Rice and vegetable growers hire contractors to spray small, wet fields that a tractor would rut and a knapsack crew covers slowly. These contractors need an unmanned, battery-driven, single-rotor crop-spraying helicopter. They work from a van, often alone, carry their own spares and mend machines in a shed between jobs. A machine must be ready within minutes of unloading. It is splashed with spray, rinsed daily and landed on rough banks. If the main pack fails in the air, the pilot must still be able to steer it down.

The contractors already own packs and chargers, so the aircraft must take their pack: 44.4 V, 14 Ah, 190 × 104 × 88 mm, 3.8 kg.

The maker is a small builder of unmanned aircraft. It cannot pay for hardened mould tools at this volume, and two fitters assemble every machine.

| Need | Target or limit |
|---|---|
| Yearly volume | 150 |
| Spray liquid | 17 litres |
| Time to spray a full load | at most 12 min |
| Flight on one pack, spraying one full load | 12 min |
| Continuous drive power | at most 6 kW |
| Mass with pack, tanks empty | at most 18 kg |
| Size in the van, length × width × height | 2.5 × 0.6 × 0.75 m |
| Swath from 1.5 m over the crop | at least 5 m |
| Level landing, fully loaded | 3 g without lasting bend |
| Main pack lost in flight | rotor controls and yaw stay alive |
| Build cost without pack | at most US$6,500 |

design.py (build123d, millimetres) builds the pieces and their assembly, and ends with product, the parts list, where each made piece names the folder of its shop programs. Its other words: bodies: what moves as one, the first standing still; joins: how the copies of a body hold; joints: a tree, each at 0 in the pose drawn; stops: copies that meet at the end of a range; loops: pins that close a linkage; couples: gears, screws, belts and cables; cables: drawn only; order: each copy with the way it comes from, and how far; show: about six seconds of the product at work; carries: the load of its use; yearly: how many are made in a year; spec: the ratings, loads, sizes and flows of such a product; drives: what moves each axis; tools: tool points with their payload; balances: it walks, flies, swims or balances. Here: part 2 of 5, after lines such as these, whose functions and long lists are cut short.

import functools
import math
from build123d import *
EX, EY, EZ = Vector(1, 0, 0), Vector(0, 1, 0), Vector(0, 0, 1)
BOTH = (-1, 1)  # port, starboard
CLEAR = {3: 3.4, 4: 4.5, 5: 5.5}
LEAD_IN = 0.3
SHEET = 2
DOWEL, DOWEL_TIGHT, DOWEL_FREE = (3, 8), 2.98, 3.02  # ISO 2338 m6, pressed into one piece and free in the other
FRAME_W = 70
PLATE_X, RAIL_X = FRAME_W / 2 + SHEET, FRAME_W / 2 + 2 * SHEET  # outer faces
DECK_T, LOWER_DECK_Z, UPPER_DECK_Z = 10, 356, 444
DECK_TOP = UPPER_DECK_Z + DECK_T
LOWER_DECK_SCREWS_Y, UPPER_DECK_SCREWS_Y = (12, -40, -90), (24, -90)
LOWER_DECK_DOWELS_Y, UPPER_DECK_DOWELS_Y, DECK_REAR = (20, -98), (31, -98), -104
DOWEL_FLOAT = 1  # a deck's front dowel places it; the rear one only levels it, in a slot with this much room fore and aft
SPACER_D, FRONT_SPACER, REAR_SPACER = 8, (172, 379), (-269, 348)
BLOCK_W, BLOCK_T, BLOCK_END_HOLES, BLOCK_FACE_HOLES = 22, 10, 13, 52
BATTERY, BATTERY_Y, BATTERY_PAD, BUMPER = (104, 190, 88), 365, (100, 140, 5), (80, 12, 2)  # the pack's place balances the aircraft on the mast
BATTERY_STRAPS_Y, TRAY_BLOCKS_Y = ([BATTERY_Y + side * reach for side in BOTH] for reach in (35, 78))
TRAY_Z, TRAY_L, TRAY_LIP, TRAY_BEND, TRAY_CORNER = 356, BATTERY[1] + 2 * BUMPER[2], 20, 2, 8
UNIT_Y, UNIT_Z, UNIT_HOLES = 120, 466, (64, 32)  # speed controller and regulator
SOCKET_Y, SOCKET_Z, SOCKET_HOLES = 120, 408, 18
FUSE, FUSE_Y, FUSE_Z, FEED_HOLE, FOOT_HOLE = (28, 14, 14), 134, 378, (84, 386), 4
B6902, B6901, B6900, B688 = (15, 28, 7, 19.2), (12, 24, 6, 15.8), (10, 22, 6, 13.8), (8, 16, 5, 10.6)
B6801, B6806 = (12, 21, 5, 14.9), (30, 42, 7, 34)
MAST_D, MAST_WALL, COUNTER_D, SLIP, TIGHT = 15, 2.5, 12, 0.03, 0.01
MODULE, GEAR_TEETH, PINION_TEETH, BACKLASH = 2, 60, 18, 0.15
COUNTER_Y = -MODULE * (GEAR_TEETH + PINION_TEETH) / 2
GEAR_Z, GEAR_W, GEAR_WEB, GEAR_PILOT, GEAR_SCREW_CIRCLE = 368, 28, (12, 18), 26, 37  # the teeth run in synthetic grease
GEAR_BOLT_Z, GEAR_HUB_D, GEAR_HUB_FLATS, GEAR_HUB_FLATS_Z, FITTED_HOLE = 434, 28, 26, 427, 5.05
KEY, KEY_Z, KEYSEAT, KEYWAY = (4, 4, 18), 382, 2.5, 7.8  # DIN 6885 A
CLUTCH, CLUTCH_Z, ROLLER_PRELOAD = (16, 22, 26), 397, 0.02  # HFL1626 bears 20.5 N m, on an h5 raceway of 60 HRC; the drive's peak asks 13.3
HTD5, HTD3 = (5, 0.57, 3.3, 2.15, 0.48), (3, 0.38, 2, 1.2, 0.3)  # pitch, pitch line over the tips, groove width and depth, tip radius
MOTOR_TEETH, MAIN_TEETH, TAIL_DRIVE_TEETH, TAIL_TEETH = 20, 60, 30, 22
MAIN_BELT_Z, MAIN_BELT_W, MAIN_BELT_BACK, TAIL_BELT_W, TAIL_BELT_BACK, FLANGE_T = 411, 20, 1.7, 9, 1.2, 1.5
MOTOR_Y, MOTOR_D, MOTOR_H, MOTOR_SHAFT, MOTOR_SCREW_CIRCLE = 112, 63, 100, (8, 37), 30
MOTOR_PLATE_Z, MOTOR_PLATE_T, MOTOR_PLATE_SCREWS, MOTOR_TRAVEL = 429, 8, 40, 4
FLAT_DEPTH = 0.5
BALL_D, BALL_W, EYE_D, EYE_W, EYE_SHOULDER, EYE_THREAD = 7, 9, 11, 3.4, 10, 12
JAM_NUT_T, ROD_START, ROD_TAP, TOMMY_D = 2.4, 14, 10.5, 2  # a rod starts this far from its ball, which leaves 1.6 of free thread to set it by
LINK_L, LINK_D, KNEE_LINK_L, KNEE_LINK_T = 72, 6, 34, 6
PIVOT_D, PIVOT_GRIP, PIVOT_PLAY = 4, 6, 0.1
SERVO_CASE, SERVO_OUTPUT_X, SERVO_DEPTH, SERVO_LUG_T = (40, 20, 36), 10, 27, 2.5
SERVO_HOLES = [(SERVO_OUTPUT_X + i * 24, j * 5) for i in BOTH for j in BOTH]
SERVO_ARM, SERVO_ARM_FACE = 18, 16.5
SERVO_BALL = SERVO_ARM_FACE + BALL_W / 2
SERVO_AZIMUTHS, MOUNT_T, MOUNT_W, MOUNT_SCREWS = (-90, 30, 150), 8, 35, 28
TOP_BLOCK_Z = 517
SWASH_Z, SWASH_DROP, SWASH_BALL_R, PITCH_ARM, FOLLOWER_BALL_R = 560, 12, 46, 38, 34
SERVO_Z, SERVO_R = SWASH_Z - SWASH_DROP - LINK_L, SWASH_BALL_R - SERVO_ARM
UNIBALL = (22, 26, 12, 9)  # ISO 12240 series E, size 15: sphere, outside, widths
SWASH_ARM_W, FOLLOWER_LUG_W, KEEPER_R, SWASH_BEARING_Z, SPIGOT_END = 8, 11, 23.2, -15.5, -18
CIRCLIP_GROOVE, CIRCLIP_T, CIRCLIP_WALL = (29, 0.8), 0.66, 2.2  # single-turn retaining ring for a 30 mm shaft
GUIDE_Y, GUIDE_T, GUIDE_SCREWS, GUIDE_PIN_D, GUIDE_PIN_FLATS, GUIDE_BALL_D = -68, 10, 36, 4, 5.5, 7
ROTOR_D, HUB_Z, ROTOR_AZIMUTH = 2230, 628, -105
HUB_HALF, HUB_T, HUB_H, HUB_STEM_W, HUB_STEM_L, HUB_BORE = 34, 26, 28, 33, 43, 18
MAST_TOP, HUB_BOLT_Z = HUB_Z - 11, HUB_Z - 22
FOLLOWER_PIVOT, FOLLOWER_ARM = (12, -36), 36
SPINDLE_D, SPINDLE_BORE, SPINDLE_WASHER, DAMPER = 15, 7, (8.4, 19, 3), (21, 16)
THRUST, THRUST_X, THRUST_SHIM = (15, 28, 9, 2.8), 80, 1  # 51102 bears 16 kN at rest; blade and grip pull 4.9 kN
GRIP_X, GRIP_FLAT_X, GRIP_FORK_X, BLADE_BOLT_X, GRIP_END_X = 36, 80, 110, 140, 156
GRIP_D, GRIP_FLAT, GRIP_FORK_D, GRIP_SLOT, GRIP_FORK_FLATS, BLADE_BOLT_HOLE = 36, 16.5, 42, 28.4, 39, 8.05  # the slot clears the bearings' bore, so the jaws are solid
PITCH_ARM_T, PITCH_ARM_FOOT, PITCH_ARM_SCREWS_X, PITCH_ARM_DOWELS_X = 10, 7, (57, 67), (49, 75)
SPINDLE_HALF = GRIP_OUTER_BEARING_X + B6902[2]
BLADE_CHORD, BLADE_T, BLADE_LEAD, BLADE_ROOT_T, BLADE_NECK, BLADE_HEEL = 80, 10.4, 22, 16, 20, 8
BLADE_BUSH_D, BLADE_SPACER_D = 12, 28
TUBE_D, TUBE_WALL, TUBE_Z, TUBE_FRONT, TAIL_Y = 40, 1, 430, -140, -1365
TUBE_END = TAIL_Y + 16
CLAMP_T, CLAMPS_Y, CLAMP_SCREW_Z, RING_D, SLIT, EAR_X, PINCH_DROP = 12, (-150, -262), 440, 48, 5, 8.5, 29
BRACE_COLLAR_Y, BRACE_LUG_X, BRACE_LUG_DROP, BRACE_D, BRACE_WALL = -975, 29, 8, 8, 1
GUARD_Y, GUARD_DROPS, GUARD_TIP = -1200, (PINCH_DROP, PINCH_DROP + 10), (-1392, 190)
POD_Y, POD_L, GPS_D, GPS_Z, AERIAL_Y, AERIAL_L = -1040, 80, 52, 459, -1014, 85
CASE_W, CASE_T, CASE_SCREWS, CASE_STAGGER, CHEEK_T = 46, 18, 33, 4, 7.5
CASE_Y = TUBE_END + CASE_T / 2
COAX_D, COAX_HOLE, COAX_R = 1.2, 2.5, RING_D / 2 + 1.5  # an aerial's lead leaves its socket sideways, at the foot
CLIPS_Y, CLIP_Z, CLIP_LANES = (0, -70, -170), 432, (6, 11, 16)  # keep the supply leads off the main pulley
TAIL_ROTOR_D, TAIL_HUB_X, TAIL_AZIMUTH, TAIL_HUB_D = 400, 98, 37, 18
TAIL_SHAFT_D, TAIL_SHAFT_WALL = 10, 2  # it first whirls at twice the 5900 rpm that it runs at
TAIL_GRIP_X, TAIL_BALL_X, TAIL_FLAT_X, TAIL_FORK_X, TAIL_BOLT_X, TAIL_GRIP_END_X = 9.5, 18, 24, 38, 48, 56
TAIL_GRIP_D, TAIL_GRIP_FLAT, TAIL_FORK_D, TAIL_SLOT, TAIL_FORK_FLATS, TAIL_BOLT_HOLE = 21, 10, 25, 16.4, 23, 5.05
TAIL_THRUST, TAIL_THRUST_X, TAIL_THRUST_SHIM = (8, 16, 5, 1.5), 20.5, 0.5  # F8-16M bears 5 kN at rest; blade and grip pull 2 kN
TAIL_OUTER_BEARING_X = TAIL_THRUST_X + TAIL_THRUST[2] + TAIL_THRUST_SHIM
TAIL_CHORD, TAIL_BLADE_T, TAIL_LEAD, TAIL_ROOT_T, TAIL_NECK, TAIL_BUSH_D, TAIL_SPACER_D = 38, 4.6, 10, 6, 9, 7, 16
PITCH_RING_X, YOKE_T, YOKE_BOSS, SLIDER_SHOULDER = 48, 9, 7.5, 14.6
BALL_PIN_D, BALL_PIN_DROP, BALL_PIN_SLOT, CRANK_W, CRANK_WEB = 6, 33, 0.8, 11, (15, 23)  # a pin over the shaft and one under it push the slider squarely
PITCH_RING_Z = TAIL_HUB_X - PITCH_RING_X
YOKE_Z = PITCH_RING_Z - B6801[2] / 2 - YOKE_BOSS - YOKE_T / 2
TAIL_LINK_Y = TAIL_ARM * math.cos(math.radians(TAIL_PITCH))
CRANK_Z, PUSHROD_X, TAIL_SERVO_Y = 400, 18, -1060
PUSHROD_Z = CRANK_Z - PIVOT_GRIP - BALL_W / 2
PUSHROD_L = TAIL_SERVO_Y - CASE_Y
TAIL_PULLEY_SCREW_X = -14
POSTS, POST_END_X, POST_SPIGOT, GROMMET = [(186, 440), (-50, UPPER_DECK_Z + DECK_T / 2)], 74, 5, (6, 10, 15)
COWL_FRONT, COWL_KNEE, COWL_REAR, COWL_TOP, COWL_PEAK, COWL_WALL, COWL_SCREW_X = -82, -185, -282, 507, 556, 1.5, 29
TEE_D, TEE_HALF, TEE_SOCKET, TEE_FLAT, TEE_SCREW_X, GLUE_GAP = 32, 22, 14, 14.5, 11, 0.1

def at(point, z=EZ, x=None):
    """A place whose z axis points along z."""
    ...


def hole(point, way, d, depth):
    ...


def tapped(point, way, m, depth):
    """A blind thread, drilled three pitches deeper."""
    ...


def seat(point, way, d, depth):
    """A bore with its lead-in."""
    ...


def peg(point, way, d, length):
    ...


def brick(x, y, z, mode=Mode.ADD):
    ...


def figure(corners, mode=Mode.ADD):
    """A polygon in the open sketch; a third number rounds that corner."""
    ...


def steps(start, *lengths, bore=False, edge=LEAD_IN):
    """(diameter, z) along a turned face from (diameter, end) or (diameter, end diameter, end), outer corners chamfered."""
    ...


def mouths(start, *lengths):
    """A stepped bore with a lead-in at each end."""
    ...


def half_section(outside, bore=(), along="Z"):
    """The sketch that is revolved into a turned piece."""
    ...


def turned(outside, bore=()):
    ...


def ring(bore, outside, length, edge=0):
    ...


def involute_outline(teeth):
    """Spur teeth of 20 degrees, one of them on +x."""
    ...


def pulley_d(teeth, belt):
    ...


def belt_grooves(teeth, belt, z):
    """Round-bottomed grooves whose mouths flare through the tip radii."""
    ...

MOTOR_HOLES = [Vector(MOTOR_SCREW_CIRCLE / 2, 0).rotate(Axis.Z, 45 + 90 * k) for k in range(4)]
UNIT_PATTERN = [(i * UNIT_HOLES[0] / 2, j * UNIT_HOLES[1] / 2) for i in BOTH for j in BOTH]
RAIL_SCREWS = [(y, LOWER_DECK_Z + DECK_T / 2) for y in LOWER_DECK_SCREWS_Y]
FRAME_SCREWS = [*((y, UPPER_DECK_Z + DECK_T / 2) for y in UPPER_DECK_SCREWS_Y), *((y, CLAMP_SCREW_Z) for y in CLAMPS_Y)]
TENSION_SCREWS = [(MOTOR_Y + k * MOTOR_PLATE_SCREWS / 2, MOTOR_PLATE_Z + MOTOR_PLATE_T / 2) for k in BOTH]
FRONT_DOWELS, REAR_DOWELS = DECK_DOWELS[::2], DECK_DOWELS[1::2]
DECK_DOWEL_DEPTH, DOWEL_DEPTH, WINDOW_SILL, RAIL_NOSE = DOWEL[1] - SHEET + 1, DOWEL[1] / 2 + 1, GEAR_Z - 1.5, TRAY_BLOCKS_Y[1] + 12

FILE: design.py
def make_side_plate():
    with BuildPart() as part:
        with BuildSketch():
            figure([(COWL_REAR, DECK_TOP, 3), (-25, DECK_TOP, 2), (-25, 440, 3), (13, 440, 3), (13, DECK_TOP, 2), (48, DECK_TOP, 10), (70, 492, 10), (170, 492, 12),
                    (196, 452, 12), (196, 425, 12), (181, 370, 6), (108, 370, 12), (84, 351, 15), (-110, 351, 4), (-114, 370, 3), (-166, 370, 3), (-170, 358, 4),
                    (-250, 358, 8), (-258, 339, 5), (COWL_REAR, 339, 5)])
            # Gear, pulley and belt stand out through the large window.
            figure([(57, WINDOW_SILL, 5), (57, 400, 10), (30, 425, 10), (-119, 425, 5), (-119, 395, 5), (-70, 395, 10), (-57, WINDOW_SILL, 5)], Mode.SUBTRACT)
            figure([(-134, 384, 5), (-134, 428, 5), (-160, 428, 5), (-214, 384, 4)], Mode.SUBTRACT)
            figure([(-180, 428, 4), (-270, 428, 5), (-270, 384, 5), (-234, 384, 5)], Mode.SUBTRACT)
            figure([(70, 400, 5), (98, 400, 5), (98, 422, 5), (70, 422, 5)], Mode.SUBTRACT)
            figure([(144, 394, 5), (174, 394, 5), (182, 424, 5), (144, 424, 5)], Mode.SUBTRACT)
            with Locations((UNIT_Y, UNIT_Z)):
                SlotOverall(54, 26, mode=Mode.SUBTRACT)
            with Locations((-210, 441)):
                SlotOverall(70, 10, mode=Mode.SUBTRACT)
            with Locations(FEED_HOLE):
                Circle(GROMMET[1] / 2, mode=Mode.SUBTRACT)
            with Locations((FUSE_Y, FUSE_Z)):  # clears the fuse holder's barb
                Circle(FOOT_HOLE / 2 + 1.5, mode=Mode.SUBTRACT)
            with Locations(*[(y, CLIP_Z) for y in CLIPS_Y]):
                Circle(FOOT_HOLE / 2, mode=Mode.SUBTRACT)
            with Locations(*FRONT_DOWELS):
                Circle(DOWEL_FREE / 2, mode=Mode.SUBTRACT)
            with Locations(*REAR_DOWELS):
                SlotCenterToCenter(DOWEL_FLOAT, DOWEL_FREE, mode=Mode.SUBTRACT)
            with Locations(*FRAME_SCREWS, *RAIL_SCREWS, *POSTS):
                Circle(CLEAR[4] / 2, mode=Mode.SUBTRACT)
            with Locations(*TENSION_SCREWS):
                SlotCenterToCenter(MOTOR_TRAVEL, CLEAR[4], mode=Mode.SUBTRACT)
            with Locations(FRONT_SPACER, REAR_SPACER, *[(UNIT_Y + y, UNIT_Z + z) for y, z in UNIT_PATTERN], *[(SOCKET_Y + k * SOCKET_HOLES / 2, SOCKET_Z) for k in BOTH]):
                Circle(CLEAR[3] / 2, mode=Mode.SUBTRACT)
        extrude(amount=SHEET)
    return part.part


def make_cross_block():
    with BuildPart() as part:
        with BuildSketch(Plane.XY.offset(-BLOCK_T / 2)):
            Rectangle(2 * PLATE_X, BLOCK_W)
            RectangleRounded(42, 14, 4, mode=Mode.SUBTRACT)
            with GridLocations(BLOCK_FACE_HOLES, 0, 2, 1):
                Circle(4 / 2, mode=Mode.SUBTRACT)
        extrude(amount=BLOCK_T)
        for side in BOTH:
            for k in BOTH:
                tapped((side * PLATE_X, k * BLOCK_END_HOLES / 2, 0), -side * EX, 3, 7.5)
    return part.part


def tapped_rod(d, length, depth):
    """A rod from z = 0 with M3 in both ends."""
    with BuildPart() as part:
        revolve(half_section(steps(0, (d, length))), Axis.Z)
        tapped((0, 0, 0), EZ, 3, depth)
        tapped((0, 0, length), -EZ, 3, depth)
    return part.part


def make_frame_spacer():
    return tapped_rod(SPACER_D, FRAME_W, 8.5)


def tray_openings():
    with BuildSketch() as openings:
        with GridLocations(0, 66, 1, 2):
            RectangleRounded(62, 50, 10)
        with GridLocations(BLOCK_FACE_HOLES, TRAY_BLOCKS_Y[1] - TRAY_BLOCKS_Y[0], 2, 2):
            Circle(CLEAR[4] / 2)
    return openings.sketch


def make_battery_tray():
    """A lip at each end stops the pack."""
    inner, outer = TRAY_L / 2, TRAY_L / 2 + SHEET
    with BuildPart() as part:
        with BuildSketch(Plane.YZ):
            figure([(-outer, TRAY_LIP), (-outer, 0, TRAY_BEND + SHEET), (outer, 0, TRAY_BEND + SHEET), (outer, TRAY_LIP), (inner, TRAY_LIP), (inner, SHEET, TRAY_BEND), (-inner, SHEET, TRAY_BEND), (-inner, TRAY_LIP)])
        extrude(amount=BATTERY[0] / 2, both=True)
        fillet(part.edges().filter_by(Axis.Y).group_by(Axis.Z)[-1], TRAY_CORNER)
        extrude(tray_openings(), SHEET, mode=Mode.SUBTRACT)
    return part.part


def bearing_seat(y, z, way, size):
    hole((0, y, z), way, size[1] - 3, DECK_T)
    seat((0, y, z), way, size[1] - TIGHT, size[2])  # a light press


def make_lower_deck():
    half = FRAME_W / 2
    with BuildPart() as part:
        with BuildSketch():
            figure([(-half, 26, 2), (half, 26, 2), (half, DECK_REAR, 2), (-half, DECK_REAR, 2)])
            with Locations(*[(side * half, y) for side in BOTH for y in (-14, -65)]):
                RectangleRounded(30, 37, 6, mode=Mode.SUBTRACT)
            with Locations((0, -40)):
                RectangleRounded(28, 40, 6, mode=Mode.SUBTRACT)
        extrude(amount=DECK_T)
        bearing_seat(0, DECK_T, -EZ, B6902)
        bearing_seat(COUNTER_Y, DECK_T, -EZ, B6901)
        for side in BOTH:
            for y in LOWER_DECK_SCREWS_Y:
                tapped((side * half, y, DECK_T / 2), -side * EX, 4, 9.5)
            for y in LOWER_DECK_DOWELS_Y:
                hole((side * half, y, DECK_T / 2), -side * EX, DOWEL_TIGHT, DECK_DOWEL_DEPTH)
    return part.part


MOUNT_FEET = [Vector(SERVO_R + k * MOUNT_SCREWS / 2, SERVO_BALL + MOUNT_T / 2).rotate(Axis.Z, a) for a in SERVO_AZIMUTHS for k in BOTH]
MOUNT_DOWELS = [Vector(SERVO_R, SERVO_BALL + MOUNT_T / 2).rotate(Axis.Z, a) for a in SERVO_AZIMUTHS]


def make_upper_deck():
    half = FRAME_W / 2
    with BuildPart() as part:
        with BuildSketch():
            figure([(-half, 37, 2), (-6, 37, 10), (24, 52, 5), (half, 40, 5), (half, DECK_REAR, 2), (-half, DECK_REAR, 2), (-half, -22, 5), (-56, -6, 5), (-52, 10, 5), (-half, 10, 5)])
            with Locations((0, -40)):
                RectangleRounded(32, 38, 6, mode=Mode.SUBTRACT)
            with Locations((25, 8)):
                SlotOverall(20, 10, rotation=90, mode=Mode.SUBTRACT)
            with Locations(*MOUNT_FEET):
                Circle(CLEAR[3] / 2, mode=Mode.SUBTRACT)
            with Locations(*MOUNT_DOWELS):
                Circle(DOWEL_FREE / 2, mode=Mode.SUBTRACT)
            with Locations((0, GUIDE_Y)), GridLocations(GUIDE_SCREWS, 0, 2, 1):
                Circle(3 / 2, mode=Mode.SUBTRACT)
        extrude(amount=DECK_T)
        bearing_seat(0, 0, EZ, B6902)
        bearing_seat(COUNTER_Y, 0, EZ, B6901)
        for side in BOTH:
            for y in (*UPPER_DECK_SCREWS_Y, POSTS[1][0]):
                tapped((side * half, y, DECK_T / 2), -side * EX, 4, 9.5)
            for y in UPPER_DECK_DOWELS_Y:
                hole((side * half, y, DECK_T / 2), -side * EX, DOWEL_TIGHT, DECK_DOWEL_DEPTH)
    return part.part


def make_top_block():
    """Third mast bearing, on the three servo mounts."""
    inner, outer, near, far = SERVO_BALL, SERVO_BALL + MOUNT_T, SERVO_R - MOUNT_W / 2, SERVO_R + MOUNT_W / 2
    arm = [(22, inner, 8), (far, inner, 3.5), (far, outer, 3.5), (near, outer, 4)]
    with BuildPart() as part:
        with BuildSketch():
            figure([(*tuple(Vector(x, y).rotate(Axis.Z, azimuth))[:2], r) for azimuth in SERVO_AZIMUTHS for x, y, r in arm])
            with Locations(*MOUNT_FEET):
                Circle(CLEAR[3] / 2, mode=Mode.SUBTRACT)
            with Locations(*MOUNT_DOWELS):
                Circle(DOWEL_FREE / 2, mode=Mode.SUBTRACT)
        extrude(amount=DECK_T)
        bearing_seat(0, DECK_T, -EZ, B6902)
    return part.part


def make_servo_mount():
    """In the servo's own axes: x is up."""
    low, high = DECK_TOP - SERVO_Z, TOP_BLOCK_Z - SERVO_Z
    with BuildPart() as part:
        with BuildSketch():
            with Locations(((low + high) / 2, 0)):
                Rectangle(high - low, MOUNT_W)
            with Locations((SERVO_OUTPUT_X, 0)):
                RectangleRounded(SERVO_CASE[0] + 0.6, SERVO_CASE[1] + 0.6, 2.3, mode=Mode.SUBTRACT)
            with Locations(*SERVO_HOLES):
                Circle(3 / 2, mode=Mode.SUBTRACT)
        extrude(amount=-MOUNT_T)
        for end, way in ((low, EX), (high, -EX)):
            hole((end, 0, -MOUNT_T / 2), way, DOWEL_TIGHT, DOWEL_DEPTH)
            for k in BOTH:
                tapped((end, k * MOUNT_SCREWS / 2, -MOUNT_T / 2), way, 3, 7.5)
    return part.part


def make_motor_plate():
    """Slides in the side plates' slots to tension the belt; its screws are reached from outside."""
    with BuildPart() as part:
        with BuildSketch():
            RectangleRounded(FRAME_W, 54, 2)
            with GridLocations(FRAME_W, 0, 2, 1):
                RectangleRounded(26, 26, 6, mode=Mode.SUBTRACT)
            Circle(8, mode=Mode.SUBTRACT)
            with Locations(*MOTOR_HOLES):
                Circle(CLEAR[4] / 2, mode=Mode.SUBTRACT)
        extrude(amount=MOTOR_PLATE_T)
        for side in BOTH:
            for k in BOTH:
                tapped((side * FRAME_W / 2, k * MOTOR_PLATE_SCREWS / 2, MOTOR_PLATE_T / 2), -side * EX, 4, 9.5)
    return part.part


# ---------------------------------------------------------------- main drive (z is the aircraft's)

DRIVE_FOOT = LOWER_DECK_Z + DECK_T
MAST_FOOT, COUNTER_FOOT, COUNTER_TOP = DRIVE_FOOT - B6902[2], DRIVE_FOOT - B6901[2], UPPER_DECK_Z + B6901[2]
MAST = steps(MAST_FOOT, (MAST_D, MAST_TOP), edge=0.5)
CLUTCH_TOP = CLUTCH_Z + CLUTCH[2]
COUNTER_ROUNDS = [(COUNTER_D + TIGHT, DRIVE_FOOT), (COUNTER_D, CLUTCH_Z), (CLUTCH[0], CLUTCH_TOP), (COUNTER_D, UPPER_DECK_Z), (COUNTER_D + TIGHT, COUNTER_TOP)]  # k5 journals, h5 under the clutch
COUNTERSHAFT = steps(COUNTER_FOOT, *COUNTER_ROUNDS, edge=0.5)
GEAR_SEAT = GEAR_Z + GEAR_WEB[1]
GEAR_HUB = (steps(DRIVE_FOOT, (19, GEAR_SEAT - 8), (GEAR_PILOT - 0.04, GEAR_SEAT), (46, GEAR_SEAT + 6), (GEAR_HUB_D, UPPER_DECK_Z - 2), (19, UPPER_DECK_Z)),
            steps(DRIVE_FOOT, (MAST_D + SLIP, UPPER_DECK_Z), bore=True))
GEAR_RIM = 102
MAIN_GEAR = (steps(GEAR_Z, (MODULE * (GEAR_TEETH + 2), GEAR_Z + GEAR_W), edge=0),
             steps(GEAR_Z, (GEAR_RIM, GEAR_Z + GEAR_WEB[0]), (GEAR_PILOT, GEAR_SEAT), (GEAR_RIM, GEAR_Z + GEAR_W), bore=True, edge=0))
PINION = (steps(DRIVE_FOOT, (15.4, GEAR_Z - 1), (MODULE * (PINION_TEETH + 2), CLUTCH_Z), edge=0), steps(DRIVE_FOOT, (COUNTER_D + SLIP, CLUTCH_Z), bore=True))
MAIN_FACE = (MAIN_BELT_Z - MAIN_BELT_W / 2 - 1, MAIN_BELT_Z + MAIN_BELT_W / 2 + 1)
TAIL_FACE = TAIL_BELT_W / 2 + 1
PULLEY_RIM, PULLEY_HUB, PULLEY_WEB_TOP = 84, 34, MAIN_BELT_Z - 2
COUNTER_FLAT, TAIL_FLAT = 8, 5


def main_pulley_section(stock=0):
    d = pulley_d(MAIN_TEETH, HTD5)
    return (steps(MAIN_FACE[0] - FLANGE_T, (d + 5, MAIN_FACE[0]), (d + stock, MAIN_FACE[1]), edge=0), steps(MAIN_FACE[0] - FLANGE_T, (CLUTCH[1] - SLIP, MAIN_FACE[1]), bore=True))


def motor_pulley_section(stock=0):
    d = pulley_d(MOTOR_TEETH, HTD5)
    return (steps(MAIN_FACE[0], (d + stock, MAIN_FACE[1]), (d + 5, MAIN_FACE[1] + FLANGE_T), edge=0), steps(MAIN_FACE[0], (MOTOR_SHAFT[0] + SLIP, MAIN_FACE[1] + FLANGE_T), bore=True))


def tail_drive_pulley_section(stock=0):
    d = pulley_d(TAIL_DRIVE_TEETH, HTD3)
    return (steps(CLUTCH_TOP, (d + 5, TUBE_Z - TAIL_FACE), (d + stock, TUBE_Z + TAIL_FACE), edge=0), steps(CLUTCH_TOP, (COUNTER_D + SLIP, TUBE_Z + TAIL_FACE), bore=True))


TAIL_DRIVE_FLANGE = (steps(TUBE_Z + TAIL_FACE, (33, TUBE_Z + TAIL_FACE + FLANGE_T), (15.6, UPPER_DECK_Z)), steps(TUBE_Z + TAIL_FACE, (COUNTER_D + 0.1, UPPER_DECK_Z), bore=True))


def make_mast():
    with BuildPart() as part:
        revolve(half_section(MAST, steps(MAST_FOOT, (MAST_D - 2 * MAST_WALL, MAST_TOP), bore=True, edge=0)), Axis.Z)
        for z in (GEAR_BOLT_Z, HUB_BOLT_Z):
            hole((0, -MAST_D, z), EY, FITTED_HOLE, 2 * MAST_D)
    return part.part


def make_countershaft():
    r = COUNTER_D / 2
    with BuildPart() as part:
        revolve(half_section(COUNTERSHAFT), Axis.Z)
        with BuildSketch(Plane.YZ.offset(r - KEYSEAT)):
            with Locations((0, KEY_Z)):
                SlotOverall(KEY[2], KEY[0], rotation=90)
        extrude(amount=KEYSEAT, mode=Mode.SUBTRACT)
        brick((r - FLAT_DEPTH, r), (-r, r), (TUBE_Z - COUNTER_FLAT / 2, TUBE_Z + COUNTER_FLAT / 2), Mode.SUBTRACT)
    return part.part


def make_gear_hub():
    """Carries the main gear, and the rotor's lift up to the deck bearing."""
    with BuildPart() as part:
        revolve(half_section(*GEAR_HUB), Axis.Z)
        for side in BOTH:
            brick((-12, 12), (side * GEAR_HUB_FLATS / 2, side * GEAR_HUB_D), (GEAR_HUB_FLATS_Z, UPPER_DECK_Z), Mode.SUBTRACT)
        hole((0, -GEAR_HUB_D / 2, GEAR_BOLT_Z), EY, FITTED_HOLE, GEAR_HUB_D)
        with BuildSketch(Plane.XY.offset(GEAR_SEAT)):
            with PolarLocations(GEAR_SCREW_CIRCLE / 2, 6):
                Circle(4 / 2)
        extrude(amount=6, mode=Mode.SUBTRACT)
    return part.part


def make_main_gear():
    with BuildPart() as part:
        extrude(Pos(0, 0, GEAR_Z) * involute_outline(GEAR_TEETH), GEAR_W)
        hole((0, 0, GEAR_Z), EZ, GEAR_RIM, GEAR_WEB[0])
        hole((0, 0, GEAR_SEAT), EZ, GEAR_RIM, GEAR_W)
        with BuildSketch(Plane.XY.offset(GEAR_Z)):
            Circle(GEAR_PILOT / 2)
            with PolarLocations(GEAR_SCREW_CIRCLE / 2, 6):
                Circle(CLEAR[4] / 2)
            with PolarLocations(37, 6, start_angle=30):
                Circle(10)
        extrude(amount=GEAR_W, mode=Mode.SUBTRACT)
    return part.part


def make_pinion():
    with BuildPart() as part:
        extrude(Pos(0, 0, GEAR_Z - 1) * involute_outline(PINION_TEETH), CLUTCH_Z - GEAR_Z + 1)
        peg((0, 0, DRIVE_FOOT), EZ, PINION[0][0][0], GEAR_Z - DRIVE_FOOT)
        revolve(half_section(PINION[1]), Axis.Z, mode=Mode.SUBTRACT)
        brick((0, KEYWAY), (-KEY[0] / 2, KEY[0] / 2), (DRIVE_FOOT, CLUTCH_Z), Mode.SUBTRACT)
    return part.part


def make_main_pulley():
    with BuildPart() as part:
        revolve(half_section(*main_pulley_section()), Axis.Z)
        extrude(belt_grooves(MAIN_TEETH, HTD5, MAIN_FACE[0]), MAIN_FACE[1] - MAIN_FACE[0], mode=Mode.SUBTRACT)
        with BuildSketch(Plane.XY.offset(MAIN_FACE[1])):
            Circle(PULLEY_RIM / 2)
            Circle(PULLEY_HUB / 2, mode=Mode.SUBTRACT)
        extrude(amount=PULLEY_WEB_TOP - MAIN_FACE[1], mode=Mode.SUBTRACT)
        with BuildSketch(Plane.XY.offset(MAIN_FACE[1])) as windows:
            Circle(41)
            Circle(PULLEY_HUB / 2 + 2, mode=Mode.SUBTRACT)
            with PolarLocations(28, 6):
                Rectangle(40, 5, mode=Mode.SUBTRACT)
            fillet(windows.vertices(), 4.5)
        extrude(amount=-25, mode=Mode.SUBTRACT)
    return part.part


def make_motor_pulley():
    with BuildPart() as part:
        revolve(half_section(*motor_pulley_section()), Axis.Z)
        extrude(belt_grooves(MOTOR_TEETH, HTD5, MAIN_FACE[0]), MAIN_FACE[1] - MAIN_FACE[0], mode=Mode.SUBTRACT)
        hole((0, 0, MAIN_BELT_Z), EX, 4, 20)
    return part.part


def make_tail_drive_pulley():
    with BuildPart() as part:
        revolve(half_section(*tail_drive_pulley_section()), Axis.Z)
        extrude(belt_grooves(TAIL_DRIVE_TEETH, HTD3, TUBE_Z - TAIL_FACE), 2 * TAIL_FACE, mode=Mode.SUBTRACT)
        hole((0, 0, TUBE_Z), EX, 4, 20)
    return part.part


def make_tail_drive_flange():
    return turned(*TAIL_DRIVE_FLANGE)


# ---------------------------------------------------------------- swashplate and head

SWASH_PLATE, FIXED_RING_TOP = UNIBALL[3] / 2, SWASH_BEARING_Z + B6806[2] + 1.5
SPIGOT = (steps(SPIGOT_END, (B6806[0] + TIGHT, SWASH_BEARING_Z + B6806[2]), (33.6, 1 - SWASH_PLATE)), steps(SPIGOT_END, (24.5, SWASH_PLATE), bore=True))
GUIDE_PIN = [(2.3, -16), (3, -15.6), (3, 0), (7, 0), (7, 4), (GUIDE_PIN_D, 4), (GUIDE_PIN_D, 23.5), (GUIDE_PIN_D - 1, 24)]
SPINDLE = steps(-SPINDLE_HALF, (SPINDLE_D, SPINDLE_HALF), edge=0.5)
GRIP_SEAT, GRIP_MOUTH = B6902[1] - TIGHT, B6902[1] + LEAD_IN
MAIN_GRIP = (steps(GRIP_X, (33, GRIP_D, GRIP_X + 5), (GRIP_D, GRIP_FORK_X - 12), (GRIP_D, GRIP_FORK_D, GRIP_FORK_X - 4), (GRIP_FORK_D, GRIP_END_X - 10), (GRIP_FORK_D, 38, GRIP_END_X)),
             mouths(GRIP_X, (GRIP_SEAT, GRIP_X + B6902[2]), (25, GRIP_X + B6902[2] + 1), (18, THRUST_X), (GRIP_SEAT, SPINDLE_HALF + 1), (GRIP_SEAT, GRIP_MOUTH, SPINDLE_HALF + 2), (GRIP_MOUTH, GRIP_END_X)))


def bush_section(outside, bore, slot):
    """A blade's bush reaches from jaw to jaw, so that the bolt is only sheared."""
    return steps(0.1 - slot / 2, (outside - 0.06, slot / 2 - 0.1)), steps(0.1 - slot / 2, (bore, slot / 2 - 0.1), bore=True, edge=0.15)


def spacer_section(outside, bush, slot, root):
    return steps(0, (outside, (slot - root) / 2)), steps(0, (bush, (slot - root) / 2), bore=True)


BLADE_BUSH, BLADE_SPACER = bush_section(BLADE_BUSH_D, BLADE_BOLT_HOLE, GRIP_SLOT), spacer_section(BLADE_SPACER_D, BLADE_BUSH_D, GRIP_SLOT, BLADE_ROOT_T)


def make_fixed_ring():
    """Hangs on the turning ring's bearing. The origin is the uniball's centre; one arm points along +x."""
    reach = SWASH_BALL_R - BALL_W / 2
    with BuildPart() as part:
        with BuildSketch(Plane.XY.offset(SWASH_BEARING_Z)) as plan:
            Circle(24.5)
            with PolarLocations(reach / 2, 3):
                Rectangle(reach, SWASH_ARM_W)
            fillet([v for v in plan.vertices() if v.center().length < 25], 8)
            Circle(B6806[1] / 2 - 1.5, mode=Mode.SUBTRACT)
            with PolarLocations(KEEPER_R, 3):
                Circle(2.5 / 2, mode=Mode.SUBTRACT)
        extrude(amount=FIXED_RING_TOP - SWASH_BEARING_Z)
        seat((0, 0, SWASH_BEARING_Z), EZ, B6806[1] - TIGHT, B6806[2])
        for k in range(3):
            way = EX.rotate(Axis.Z, 120 * k)
            tapped(way * reach - EZ * SWASH_DROP, -way, 3, 8.5)
    return part.part


def make_turning_ring():
    """Holds the uniball, which turns with the mast and only slides on it. Pitch links stand on the y axis, followers on the x axis."""
    reach = PITCH_ARM - BALL_W / 2
    with BuildPart() as part:
        with BuildSketch() as plan:
            Circle(18)
            Rectangle(SWASH_ARM_W, 2 * reach)
            RectangleRounded(2 * FOLLOWER_BALL_R + 8, FOLLOWER_LUG_W, 1)
            fillet([v for v in plan.vertices() if v.center().length < 19], 7)
        extrude(amount=SWASH_PLATE, both=True)
        revolve(half_section(SPIGOT[0]), Axis.Z)
        revolve(half_section(SPIGOT[1]), Axis.Z, mode=Mode.SUBTRACT)
        seat((0, 0, SWASH_PLATE), -EZ, UNIBALL[1] - SLIP, UNIBALL[3])
        with BuildSketch(Plane.XY.offset(SWASH_BEARING_Z)):
            Circle(B6806[1] / 2)
            Circle(CIRCLIP_GROOVE[0] / 2, mode=Mode.SUBTRACT)
        extrude(amount=-CIRCLIP_GROOVE[1], mode=Mode.SUBTRACT)
        for side in BOTH:
            tapped((0, side * reach, 0), -side * EY, 3, 8.5)
            hole((side * FOLLOWER_BALL_R, -FOLLOWER_LUG_W, 0), EY, 3, 2 * FOLLOWER_LUG_W)
    return part.part


def make_swash_guide():
    """Drawn flat, with y up from the deck; the guide pin's ball runs in its upright bore."""
    pin = SWASH_Z - SWASH_DROP - DECK_TOP
    with BuildPart() as part:
        with BuildSketch(Plane.XY.offset(-GUIDE_T / 2)):
            figure([(-23, 0), (23, 0), (23, 10), (12, 10, 2.5), (9, pin + 26, 4), (-9, pin + 26, 4), (-12, 10, 2.5), (-23, 10)])
            with Locations((0, pin)):
                SlotOverall(42, GUIDE_PIN_D + 0.5, rotation=90, mode=Mode.SUBTRACT)
            with Locations((0, 36)):
                SlotOverall(50, 10, rotation=90, mode=Mode.SUBTRACT)
        extrude(amount=GUIDE_T)
        hole((0, pin + 26, 0), -EY, GUIDE_BALL_D + 0.1, 70)
        for side in BOTH:
            hole((side * GUIDE_SCREWS / 2, 0, 0), EY, CLEAR[3], 10)
    return part.part


def make_guide_pin():
    """Holds the rear rod end and runs in the guide's slot."""
    with BuildPart() as part:
        revolve(half_section(GUIDE_PIN), Axis.Z)
        for side in BOTH:
            brick((side * GUIDE_PIN_FLATS / 2, side * 4), (-4, 4), (0, 4), Mode.SUBTRACT)
    return part.part


def turnbuckle(centres):
    """Left-hand thread at z = 0 and right-hand at the top, so that a tommy bar sets the length in place."""
    length = centres - 2 * ROD_START
    with BuildPart() as part:
        add(tapped_rod(LINK_D, length, ROD_TAP))
        hole((-LINK_D, 0, length / 2), EX, TOMMY_D, 2 * LINK_D)
    return part.part


def make_link_rod():
    return turnbuckle(LINK_L)


def make_pushrod():
    return turnbuckle(PUSHROD_L)


def make_knee_link():
    """A rod end screws into its foot at +x; it swings on the z axis."""
    length = KNEE_LINK_L - ROD_START
    with BuildPart() as part:
        with BuildSketch(Plane.XY.offset(-KNEE_LINK_T / 2)):
            figure([(0, -4), (length, -3.2), (length, 3.2), (0, 4)])
            Circle(4)
            Circle(3 / 2, mode=Mode.SUBTRACT)
        extrude(amount=KNEE_LINK_T)
        tapped((length, 0, 0), -EX, 3, ROD_TAP)
    return part.part


def make_follower_arm():
    with BuildPart() as part:
        with BuildSketch():
            with Locations((FOLLOWER_ARM / 2, 0)):
                SlotCenterToCenter(FOLLOWER_ARM, 10)
                with GridLocations(FOLLOWER_ARM, 0, 2, 1):
                    Circle(PIVOT_D / 2, mode=Mode.SUBTRACT)
        extrude(amount=PIVOT_GRIP)
    return part.part


def make_main_hub():
    """The origin is the spindle's middle."""
    top, stem = HUB_H / 2, HUB_STEM_W / 2
    with BuildPart() as part:
        with BuildSketch(Plane.XZ):
            figure([(-HUB_HALF, top, 3), (HUB_HALF, top, 3), (HUB_HALF, -top, 2), (stem, -top, 6), (stem, -HUB_STEM_L, 4), (-stem, -HUB_STEM_L, 4), (-stem, -top, 6), (-HUB_HALF, -top, 2)])
        extrude(amount=HUB_T / 2, both=True)
        seat((0, 0, -HUB_STEM_L), EZ, MAST_D + SLIP, HUB_STEM_L + MAST_TOP - HUB_Z + 1)
        hole((-HUB_HALF, 0, 0), EX, HUB_BORE, 2 * HUB_HALF)
        hole((0, -HUB_T, HUB_BOLT_Z - HUB_Z), EY, FITTED_HOLE, 2 * HUB_T)
        for side in BOTH:
            seat((side * HUB_HALF, 0, 0), -side * EX, *DAMPER)
            tapped((side * FOLLOWER_PIVOT[0], side * HUB_T / 2, FOLLOWER_PIVOT[1]), -side * EY, 3, 6.5)
    return part.part


def make_spindle():
    with BuildPart() as part:
        revolve(half_section(SPINDLE), Axis.Z)
        hole((0, 0, -SPINDLE_HALF), EZ, SPINDLE_BORE, 2 * SPINDLE_HALF)
        for side in BOTH:
            hole((0, 0, side * SPINDLE_HALF), -side * EZ, 8, 19)
    return part.part


def grip_fork(root, end, slot, flats, bolt_x, bolt_d):
    """Slot, flats and bolt hole of a blade grip."""
    brick((root, end), (-flats, flats), (-slot / 2, slot / 2), Mode.SUBTRACT)
    for side in BOTH:
        brick((root, end), (-flats, flats), (side * flats / 2, side * flats), Mode.SUBTRACT)
    hole((bolt_x, 0, -flats), EZ, bolt_d, 2 * flats)


def make_main_grip():
    with BuildPart() as part:
        revolve(half_section(*MAIN_GRIP, along="X"), Axis.X)
        grip_fork(GRIP_FORK_X, GRIP_END_X, GRIP_SLOT, GRIP_FORK_FLATS, BLADE_BOLT_X, BLADE_BOLT_HOLE)
        brick((GRIP_X, GRIP_FLAT_X), (-GRIP_D, -GRIP_FLAT), (-GRIP_D, GRIP_D), Mode.SUBTRACT)
        for x in PITCH_ARM_SCREWS_X:
            hole((x, 0, 0), -EY, 4, GRIP_FLAT)
        for x in PITCH_ARM_DOWELS_X:
            hole((x, -GRIP_FLAT, 0), EY, DOWEL_TIGHT, DOWEL_DEPTH)
    return part.part


def make_pitch_arm():
    """Two dowels take the link's load; the screws only hold it on."""
    face, foot = BALL_W / 2, -GRIP_FLAT - PITCH_ARM_FOOT
    with BuildPart() as part:
        with BuildSketch():
            figure([(GRIP_FLAT_X - 1, -GRIP_FLAT), (GRIP_X + 1, -GRIP_FLAT), (face, -PITCH_ARM + 5), (face, -PITCH_ARM - 4), (face + 8, -PITCH_ARM - 4, 2),
                    (face + 8, -PITCH_ARM + 4, 4), (GRIP_X + 4.5, foot, 5), (GRIP_FLAT_X - 1, foot, 2)])
        extrude(amount=PITCH_ARM_T / 2, both=True)
        hole((face, -PITCH_ARM, 0), EX, 3, 8)
        for d, places in ((CLEAR[4], PITCH_ARM_SCREWS_X), (DOWEL_FREE, PITCH_ARM_DOWELS_X)):
            for x in places:
                hole((x, -GRIP_FLAT, 0), -EY, d, PITCH_ARM_FOOT)
    return part.part


def naca(s, thick):
    """Half thickness of a symmetric section at the share s of its chord; the trailing edge is 0.8 thick."""
    return 5 * thick * (0.2969 * s**0.5 - 0.126 * s - 0.3516 * s**2 + 0.2843 * s**3 - 0.1036 * s**4) + 0.4 * s


def aerofoil(x, chord, thick, lead):
    """A section across x; the nose lies at y = -lead."""
    stations = [(1 - math.cos(math.pi * k / 16)) / 2 for k in range(17)]
    points = [(x, chord * s - lead, side * naca(s, thick)) for side, run in ((-1, stations[:0:-1]), (1, stations)) for s in run]
    return Wire([Edge.make_spline(points, parameters=list(range(len(points)))), Edge.make_line(points[-1], points[0])])


def blade_plan(length, chord, lead, neck, heel=0):
    """Outline about the bolt: a round root, a straight neck and a raked tip."""
    with BuildSketch() as plan:
        figure([(-heel, -neck), (2 * neck, -neck), (6 * neck, -lead - 3), (length - 0.5 * chord, -lead - 3, 0.5 * chord), (length, 0.2 * chord, 0.3 * chord),
                (length, chord - lead + 3), (7.5 * neck, chord - lead + 3), (2 * neck, neck, 3 * neck), (-heel, neck)])
        with Locations((-heel, 0)):
            Circle(neck)
    return plan.sketch


MAIN_BLADE = (ROTOR_D / 2 - BLADE_BOLT_X, BLADE_CHORD, BLADE_LEAD, BLADE_NECK)
TAIL_BLADE = (TAIL_ROTOR_D / 2 - TAIL_BOLT_X, TAIL_CHORD, TAIL_LEAD, TAIL_NECK)


def blade_stations(length, neck, thick, root):
    return (-2 * neck, 1.4 * root), (1.5 * neck, 1.4 * root), (8 * neck, thick), (length + neck, thick)


def blade_blank(length, chord, lead, neck, thick, root):
    """The skin before its outline is cut: it swells to a flat root."""
    with BuildPart() as part:
        add(Solid.make_loft([aerofoil(x, chord, t, lead) for x, t in blade_stations(length, neck, thick, root)], ruled=True))
        brick((-3 * neck, 2 * length), (-chord, chord), (-root / 2, root / 2), Mode.INTERSECT)
    return part.part


def make_main_blade():
    with BuildPart() as part:
        add(blade_blank(*MAIN_BLADE, BLADE_T, BLADE_ROOT_T))
        extrude(blade_plan(*MAIN_BLADE, BLADE_HEEL), BLADE_ROOT_T, both=True, mode=Mode.INTERSECT)
        hole((0, 0, -BLADE_ROOT_T), EZ, BLADE_BUSH_D, 2 * BLADE_ROOT_T)
    return part.part


def make_blade_spacer():
    return turned(*BLADE_SPACER)


def make_blade_bush():
    return turned(*BLADE_BUSH)

# ---------------------------------------------------------------- tail boom (collars lie flat: y is up, z runs along the tube)

def collar_ring(drops, thickness, extras=()):
    """A slit ring with ears that M3 screws draw shut; drops are the screws' distances under the axis."""
    low = -max(drops, key=abs) - math.copysign(4.5, drops[0])
    with BuildSketch() as plan:
        Circle(RING_D / 2)
        figure([(-EAR_X, 0), (-EAR_X, low, 2), (EAR_X, low, 2), (EAR_X, 0)])
        for corners in extras:
            figure(corners)
        fillet([v for v in plan.vertices() if abs(v.center().length - RING_D / 2) < 0.01 and abs(v.Y) > 0.01], 2.5)
        Circle(TUBE_D / 2, mode=Mode.SUBTRACT)
        with Locations((0, low / 2)):
            Rectangle(SLIT, abs(low), mode=Mode.SUBTRACT)
    extrude(plan.sketch, thickness / 2, both=True)
    for drop in drops:
        hole((-EAR_X, -drop, 0), EX, CLEAR[3], EAR_X)
        hole((0, -drop, 0), EX, 3, EAR_X)


def make_tube_clamp():
    half, top, low = FRAME_W / 2, DECK_TOP - TUBE_Z, CLAMP_SCREW_Z - TUBE_Z - 5
    with BuildPart() as part:
        collar_ring([PINCH_DROP], CLAMP_T, [[(-half, low), (half, low), (half, top + 0.01), (-half, top + 0.01)]])
        brick((-half, half), (top, top + 1), (-CLAMP_T, CLAMP_T), Mode.SUBTRACT)
        for side in BOTH:
            tapped((side * half, CLAMP_SCREW_Z - TUBE_Z, 0), -side * EX, 4, 9.5)
            tapped((side * COWL_SCREW_X, top, 0), -EY, 3, 8)
    return part.part


def make_brace_collar():
    with BuildPart() as part:
        collar_ring([PINCH_DROP], CLAMP_T, [[(side * BRACE_LUG_X, k * 4.5 - BRACE_LUG_DROP) for side, k in ((-1, -1), (1, -1), (1, 1), (-1, 1))]])
        for side in BOTH:
            tapped((side * BRACE_LUG_X, -BRACE_LUG_DROP, 0), -side * EX, 3, 6.5)
    return part.part


def make_guard_collar():
    with BuildPart() as part:
        collar_ring(GUARD_DROPS, CLAMP_T)
    return part.part


def make_case_collar():
    """Clamps the tube's end, where it slides to tension the belt; its two arms carry the bellcrank."""
    half, reach, tip, ear = CASE_W / 2, TUBE_Z - CRANK_Z - PIVOT_PLAY, PITCH_RING_X + 5, PINCH_DROP + 4.5
    with BuildPart() as part:
        with BuildSketch():
            figure([(-half, -half, 3), (-8, -half, 8), (4, -reach, 8), (tip, -reach), (tip, 6 - reach), (half, 6 - reach, 2.5), (half, reach - 6, 2.5), (tip, reach - 6), (tip, reach),
                    (half, reach, 8), (15, ear, 4), (-EAR_X, ear, 2), (-EAR_X, half, 2.5), (-half, half, 2)])
            Circle(TUBE_D / 2, mode=Mode.SUBTRACT)
            with Locations((0, 20)):
                Rectangle(SLIT, 40, mode=Mode.SUBTRACT)
        extrude(amount=CASE_T / 2, both=True)
        hole((-EAR_X, PINCH_DROP, 0), EX, CLEAR[3], EAR_X)
        tapped((SLIT / 2, PINCH_DROP, 0), EX, 3, 6.5)
        for side in BOTH:
            hole((PITCH_RING_X, side * reach, 0), -side * EY, 3, 6)
            for k in BOTH:
                tapped((side * half, k * CASE_SCREWS / 2, -CASE_STAGGER), -side * EX, 3, 7.5)
                hole((side * half, k * CASE_SCREWS / 2, CASE_STAGGER), -side * EX, DOWEL_TIGHT, DOWEL_DEPTH)
    return part.part


def make_case_cheek():
    """The shaft is the z axis, the inner face z = 0, +x runs forward."""
    reach = CASE_Y - TAIL_Y
    with BuildPart() as part:
        with BuildSketch():
            figure([(reach + 8.5, -21, 2), (reach + 8.5, 21, 2), (reach - 8, 21, 8), (-14, 11, 12), (-14, -11, 12), (reach - 8, -21, 8)])
            Circle(B6900[1] / 2 - 1.5, mode=Mode.SUBTRACT)
            with Locations((reach - 2, 0)):
                RectangleRounded(15, 22, 4, mode=Mode.SUBTRACT)
            for d, x in ((CLEAR[3], reach + CASE_STAGGER), (DOWEL_FREE, reach - CASE_STAGGER)):
                with Locations((x, 0)), GridLocations(0, CASE_SCREWS, 1, 2):
                    Circle(d / 2, mode=Mode.SUBTRACT)
        extrude(amount=CHEEK_T)
        seat((0, 0, 0), EZ, B6900[1] - TIGHT, B6900[2])
    return part.part


def plain_tube(d, wall, length):
    return ring(d - 2 * wall, d, length)


def make_tail_tube():
    return plain_tube(TUBE_D, TUBE_WALL, TUBE_FRONT - TUBE_END)


BRACE_FEET = [Vector(side * (RAIL_X + BALL_W / 2), *REAR_SPACER) for side in BOTH]
BRACE_HEADS = [Vector(side * (BRACE_LUG_X + BALL_W / 2), BRACE_COLLAR_Y, TUBE_Z - BRACE_LUG_DROP) for side in BOTH]
BRACE_COLLAR_L = 4
BRACE_TUBE_L = round((BRACE_HEADS[0] - BRACE_FEET[0]).length - 2 * (ROD_START + BRACE_COLLAR_L), 1) - 0.2
BRACE_END = steps(0, (BRACE_D, BRACE_COLLAR_L), (BRACE_D - 2 * BRACE_WALL - GLUE_GAP, BRACE_COLLAR_L + 14))


def make_brace():
    return plain_tube(BRACE_D, BRACE_WALL, BRACE_TUBE_L)


def make_brace_end():
    with BuildPart() as part:
        revolve(half_section(BRACE_END), Axis.Z)
        tapped((0, 0, 0), EZ, 3, ROD_TAP)
    return part.part


def make_tail_guard():
    top, (tip_y, tip_z) = TUBE_Z - RING_D / 2 - 1, GUARD_TIP
    with BuildPart() as part:
        with BuildSketch():
            figure([(GUARD_Y + 8, top, 2), (GUARD_Y - 40, top, 8), (tip_y - 10, tip_z + 2, 6), (tip_y + 2, tip_z - 8, 6), (GUARD_Y + 8, top - 20, 6)])
            with Locations(*[(GUARD_Y, TUBE_Z - drop) for drop in GUARD_DROPS]):
                Circle(CLEAR[3] / 2, mode=Mode.SUBTRACT)
        extrude(amount=SHEET)
    return part.part


TAIL_SERVO = at((PUSHROD_X + SERVO_ARM, TAIL_SERVO_Y, PUSHROD_Z + SERVO_BALL), -EZ, EY)
POD_PINCH_Y, RECEIVER = -1034, (18, 30, 7)
AERIAL_WAYS = [Vector(side, 0, -1).normalized() for side in BOTH]


def make_tail_pod():
    """Slit sleeve that carries the tail servo, the satellite puck, the receiver and its aerials; the origin is on the tube's axis."""
    r, servo = RING_D / 2, TAIL_SERVO.position - Vector(0, POD_Y, TUBE_Z)
    with BuildPart() as part:
        peg((0, -POD_L / 2, 0), EY, RING_D - 2, POD_L)
        peg((0, 5, 0), EZ, 28, GPS_Z - TUBE_Z)
        brick((0, servo.X + 14), (-POD_L / 2, servo.Y + 40), (servo.Z, servo.Z + 8))
        brick((-r, 0), (-RECEIVER[1] / 2 - 12, RECEIVER[1] / 2 - 8), (-11, 11))
        brick((-EAR_X, EAR_X), (POD_PINCH_Y - POD_Y - 7, POD_PINCH_Y - POD_Y + 7), (-PINCH_DROP - 4.5, 0))
        for way in AERIAL_WAYS:
            peg((0, AERIAL_Y - POD_Y, 0), way, 8, r + 9)
            hole(Vector(0, AERIAL_Y - POD_Y, 0) + way * r, way, 3.5, 10)
            hole(Vector(0, AERIAL_Y - POD_Y, 0) + way * COAX_R, EY.cross(way), COAX_HOLE, 5)
        hole((0, -POD_L / 2, 0), EY, TUBE_D, POD_L)
        brick((-1, 1), (-POD_L, POD_L), (-40, 0), Mode.SUBTRACT)
        hole((-EAR_X, POD_PINCH_Y - POD_Y, -PINCH_DROP), EX, CLEAR[3], 2 * EAR_X)
        brick((servo.X - 10.3, servo.X + 10.3), (servo.Y - 10.3, servo.Y + 30.3), (servo.Z, servo.Z + 8), Mode.SUBTRACT)
        for y, x in SERVO_HOLES:
            hole(servo + Vector(x, y, 0), EZ, 2.3, 8)
    return part.part


# ---------------------------------------------------------------- tail rotor

TAIL_SHAFT_ENDS = (-CASE_W / 2 - B6900[2], TAIL_HUB_X + TAIL_HUB_D / 2)
TAIL_SHAFT = steps(TAIL_SHAFT_ENDS[0], (TAIL_SHAFT_D, TAIL_SHAFT_ENDS[1]))
TAIL_SHOULDER = 13.6  # bears on the inner rings only
TAIL_FLANGE = (steps(TAIL_FACE, (25, TAIL_FACE + FLANGE_T), (TAIL_SHOULDER, CASE_W / 2)), steps(TAIL_FACE, (TAIL_SHAFT_D + 0.1, CASE_W / 2), bore=True))
TAIL_STUB = TAIL_OUTER_BEARING_X + B688[2]
TAIL_HUB = steps(-TAIL_STUB, (B688[0], -TAIL_GRIP_X), (10.4, -8), (TAIL_HUB_D, 8), (10.4, TAIL_GRIP_X), (B688[0], TAIL_STUB))
TAIL_SEAT, TAIL_MOUTH = B688[1] - TIGHT, B688[1] + LEAD_IN
TAIL_GRIP = (steps(TAIL_GRIP_X, (TAIL_GRIP_D, TAIL_FORK_X - 7), (TAIL_GRIP_D, TAIL_FORK_D, TAIL_FORK_X - 3), (TAIL_FORK_D, TAIL_GRIP_END_X)),
             mouths(TAIL_GRIP_X, (TAIL_SEAT, TAIL_GRIP_X + B688[2]), (13.5, TAIL_GRIP_X + B688[2] + 0.5), (9, TAIL_THRUST_X), (TAIL_SEAT, TAIL_STUB + 1), (TAIL_SEAT, TAIL_MOUTH, TAIL_STUB + 2), (TAIL_MOUTH, TAIL_GRIP_END_X)))
TAIL_BUSH, TAIL_SPACER = bush_section(TAIL_BUSH_D, TAIL_BOLT_HOLE, TAIL_SLOT), spacer_section(TAIL_SPACER_D, TAIL_BUSH_D, TAIL_SLOT, TAIL_ROOT_T)
SLIDER_TOP, YOKE_BORE = PITCH_RING_Z + B6801[2] / 2, B6801[0] - 0.04
SLIDER = (steps(YOKE_Z - YOKE_T / 2, (B6801[0] + TIGHT, SLIDER_TOP), (SLIDER_SHOULDER, SLIDER_TOP + 1.5)), steps(YOKE_Z - YOKE_T / 2, (TAIL_SHAFT_D + 0.06, SLIDER_TOP + 1.5), bore=True, edge=0.2))


def tail_pulley_section(stock=0):
    d, end = pulley_d(TAIL_TEETH, HTD3), -CASE_W / 2
    return (steps(end, (TAIL_SHOULDER, end + 1), (TAIL_HUB_D, -TAIL_FACE - FLANGE_T), (d + 5, -TAIL_FACE), (d + stock, TAIL_FACE), edge=0), steps(end, (TAIL_SHAFT_D + SLIP, TAIL_FACE), bore=True))


def make_tail_shaft():
    """z is the aircraft's x."""
    r = TAIL_SHAFT_D / 2
    with BuildPart() as part:
        revolve(half_section(TAIL_SHAFT, steps(TAIL_SHAFT_ENDS[0], (TAIL_SHAFT_D - 2 * TAIL_SHAFT_WALL, TAIL_SHAFT_ENDS[1]), bore=True, edge=0)), Axis.Z)
        for z in (TAIL_PULLEY_SCREW_X, TAIL_HUB_X):
            brick((r - FLAT_DEPTH, r), (-r, r), (z - TAIL_FLAT / 2, z + TAIL_FLAT / 2), Mode.SUBTRACT)
    return part.part


def make_tail_pulley():
    with BuildPart() as part:
        revolve(half_section(*tail_pulley_section()), Axis.Z)
        extrude(belt_grooves(TAIL_TEETH, HTD3, -TAIL_FACE), 2 * TAIL_FACE, mode=Mode.SUBTRACT)
        hole((0, 0, TAIL_PULLEY_SCREW_X), EX, 4, 10)
    return part.part


def make_tail_flange():
    return turned(*TAIL_FLANGE)


def make_tail_hub():
    with BuildPart() as part:
        revolve(half_section(TAIL_HUB, along="X"), Axis.X)
        hole((0, 0, -10), EZ, TAIL_SHAFT_D + SLIP, 20)
        hole((0, 0, 0), EY, 4, 10)
        for side in BOTH:
            tapped((side * TAIL_STUB, 0, 0), -side * EX, 5, 10.5)
    return part.part


def make_tail_grip():
    with BuildPart() as part:
        revolve(half_section(*TAIL_GRIP, along="X"), Axis.X)
        grip_fork(TAIL_FORK_X, TAIL_GRIP_END_X, TAIL_SLOT, TAIL_FORK_FLATS, TAIL_BOLT_X, TAIL_BOLT_HOLE)
        brick((TAIL_GRIP_X, TAIL_FLAT_X), (-20, -TAIL_GRIP_FLAT), (-20, 20), Mode.SUBTRACT)
        hole((TAIL_BALL_X, 0, 0), -EY, 3, TAIL_GRIP_FLAT)
    return part.part


def make_tail_blade():
    with BuildPart() as part:
        add(blade_blank(*TAIL_BLADE, TAIL_BLADE_T, TAIL_ROOT_T))
        extrude(blade_plan(*TAIL_BLADE), TAIL_ROOT_T, both=True, mode=Mode.INTERSECT)
        hole((0, 0, -TAIL_ROOT_T), EZ, TAIL_BUSH_D, 2 * TAIL_ROOT_T)
    return part.part


def make_tail_bush():
    return turned(*TAIL_BUSH)


def make_tail_spacer():
    return turned(*TAIL_SPACER)


def make_slider():
    return turned(*SLIDER)


YOKE_FACE = TAIL_LINK_Y - KNEE_LINK_T / 2 - PIVOT_PLAY


def make_yoke():
    """The pivots lie on z = 0; the boss keeps the pitch ring's bearing in place."""
    ear = [(2, -YOKE_FACE, 4), (TAIL_BALL_X + 4.5, -YOKE_FACE), (TAIL_BALL_X + 4.5, PIVOT_GRIP - YOKE_FACE), (10, PIVOT_GRIP - YOKE_FACE, 2.5), (10, 4, 4)]
    with BuildPart() as part:
        with BuildSketch():
            figure([*ear, *[(-x, -y, *r) for x, y, *r in ear]])
        extrude(amount=YOKE_T / 2, both=True)
        peg((0, 0, YOKE_T / 2), EZ, SLIDER_SHOULDER, YOKE_BOSS)
        hole((0, 0, -YOKE_T / 2), EZ, YOKE_BORE, YOKE_T + YOKE_BOSS)
        for side in BOTH:
            hole((side * TAIL_BALL_X, -side * YOKE_FACE, 0), side * EY, PIVOT_D, PIVOT_GRIP)
    return part.part


def make_pitch_ring():
    """Stands still on the slider's bearing; a ball pin screws into each lug."""
    foot = BALL_PIN_DROP - 9
    with BuildPart() as part:
        with BuildSketch(Plane.XY.offset(B6801[2] / 2)) as plan:
            Circle(13)
            Rectangle(7, 2 * foot)
            fillet([v for v in plan.vertices() if v.center().length < 14], 5)
            Circle(B6801[1] / 2 - 1.5, mode=Mode.SUBTRACT)
        extrude(amount=-B6801[2] - 1.5)
        seat((0, 0, B6801[2] / 2), -EZ, B6801[1] - TIGHT, B6801[2])
        for side in BOTH:
            tapped((0, side * foot, 0), -side * EY, 3, 6.5)
    return part.part


def make_bellcrank():
    """A fork that straddles collar and pitch ring; the origin is its pivot, level with the shaft."""
    push, pin, inner = PUSHROD_X - PITCH_RING_X, TAIL_Y - CASE_Y, TUBE_Z - CRANK_Z
    outer, tip = inner + PIVOT_GRIP, pin - 6.5
    prong = [(CRANK_WEB[1], outer, 8), (tip, outer), (tip, inner), (CRANK_WEB[0], inner, 4.5)]
    with BuildPart() as part:
        with BuildSketch(Plane.YZ):
            figure([*prong, *[(y, -z, *r) for y, z, *r in reversed(prong)]])
        extrude(amount=CRANK_W / 2, both=True)
        brick((push - 4, 0), (-4.5, 4.5), (-outer, -inner))
        with BuildSketch():
            Circle(PIVOT_D / 2)
            with Locations((push, 0)):
                Circle(3 / 2)
            with Locations((0, pin - 0.3)):
                SlotCenterToCenter(BALL_PIN_SLOT, BALL_PIN_D, rotation=90)
        extrude(amount=outer, both=True, mode=Mode.SUBTRACT)
    return part.part
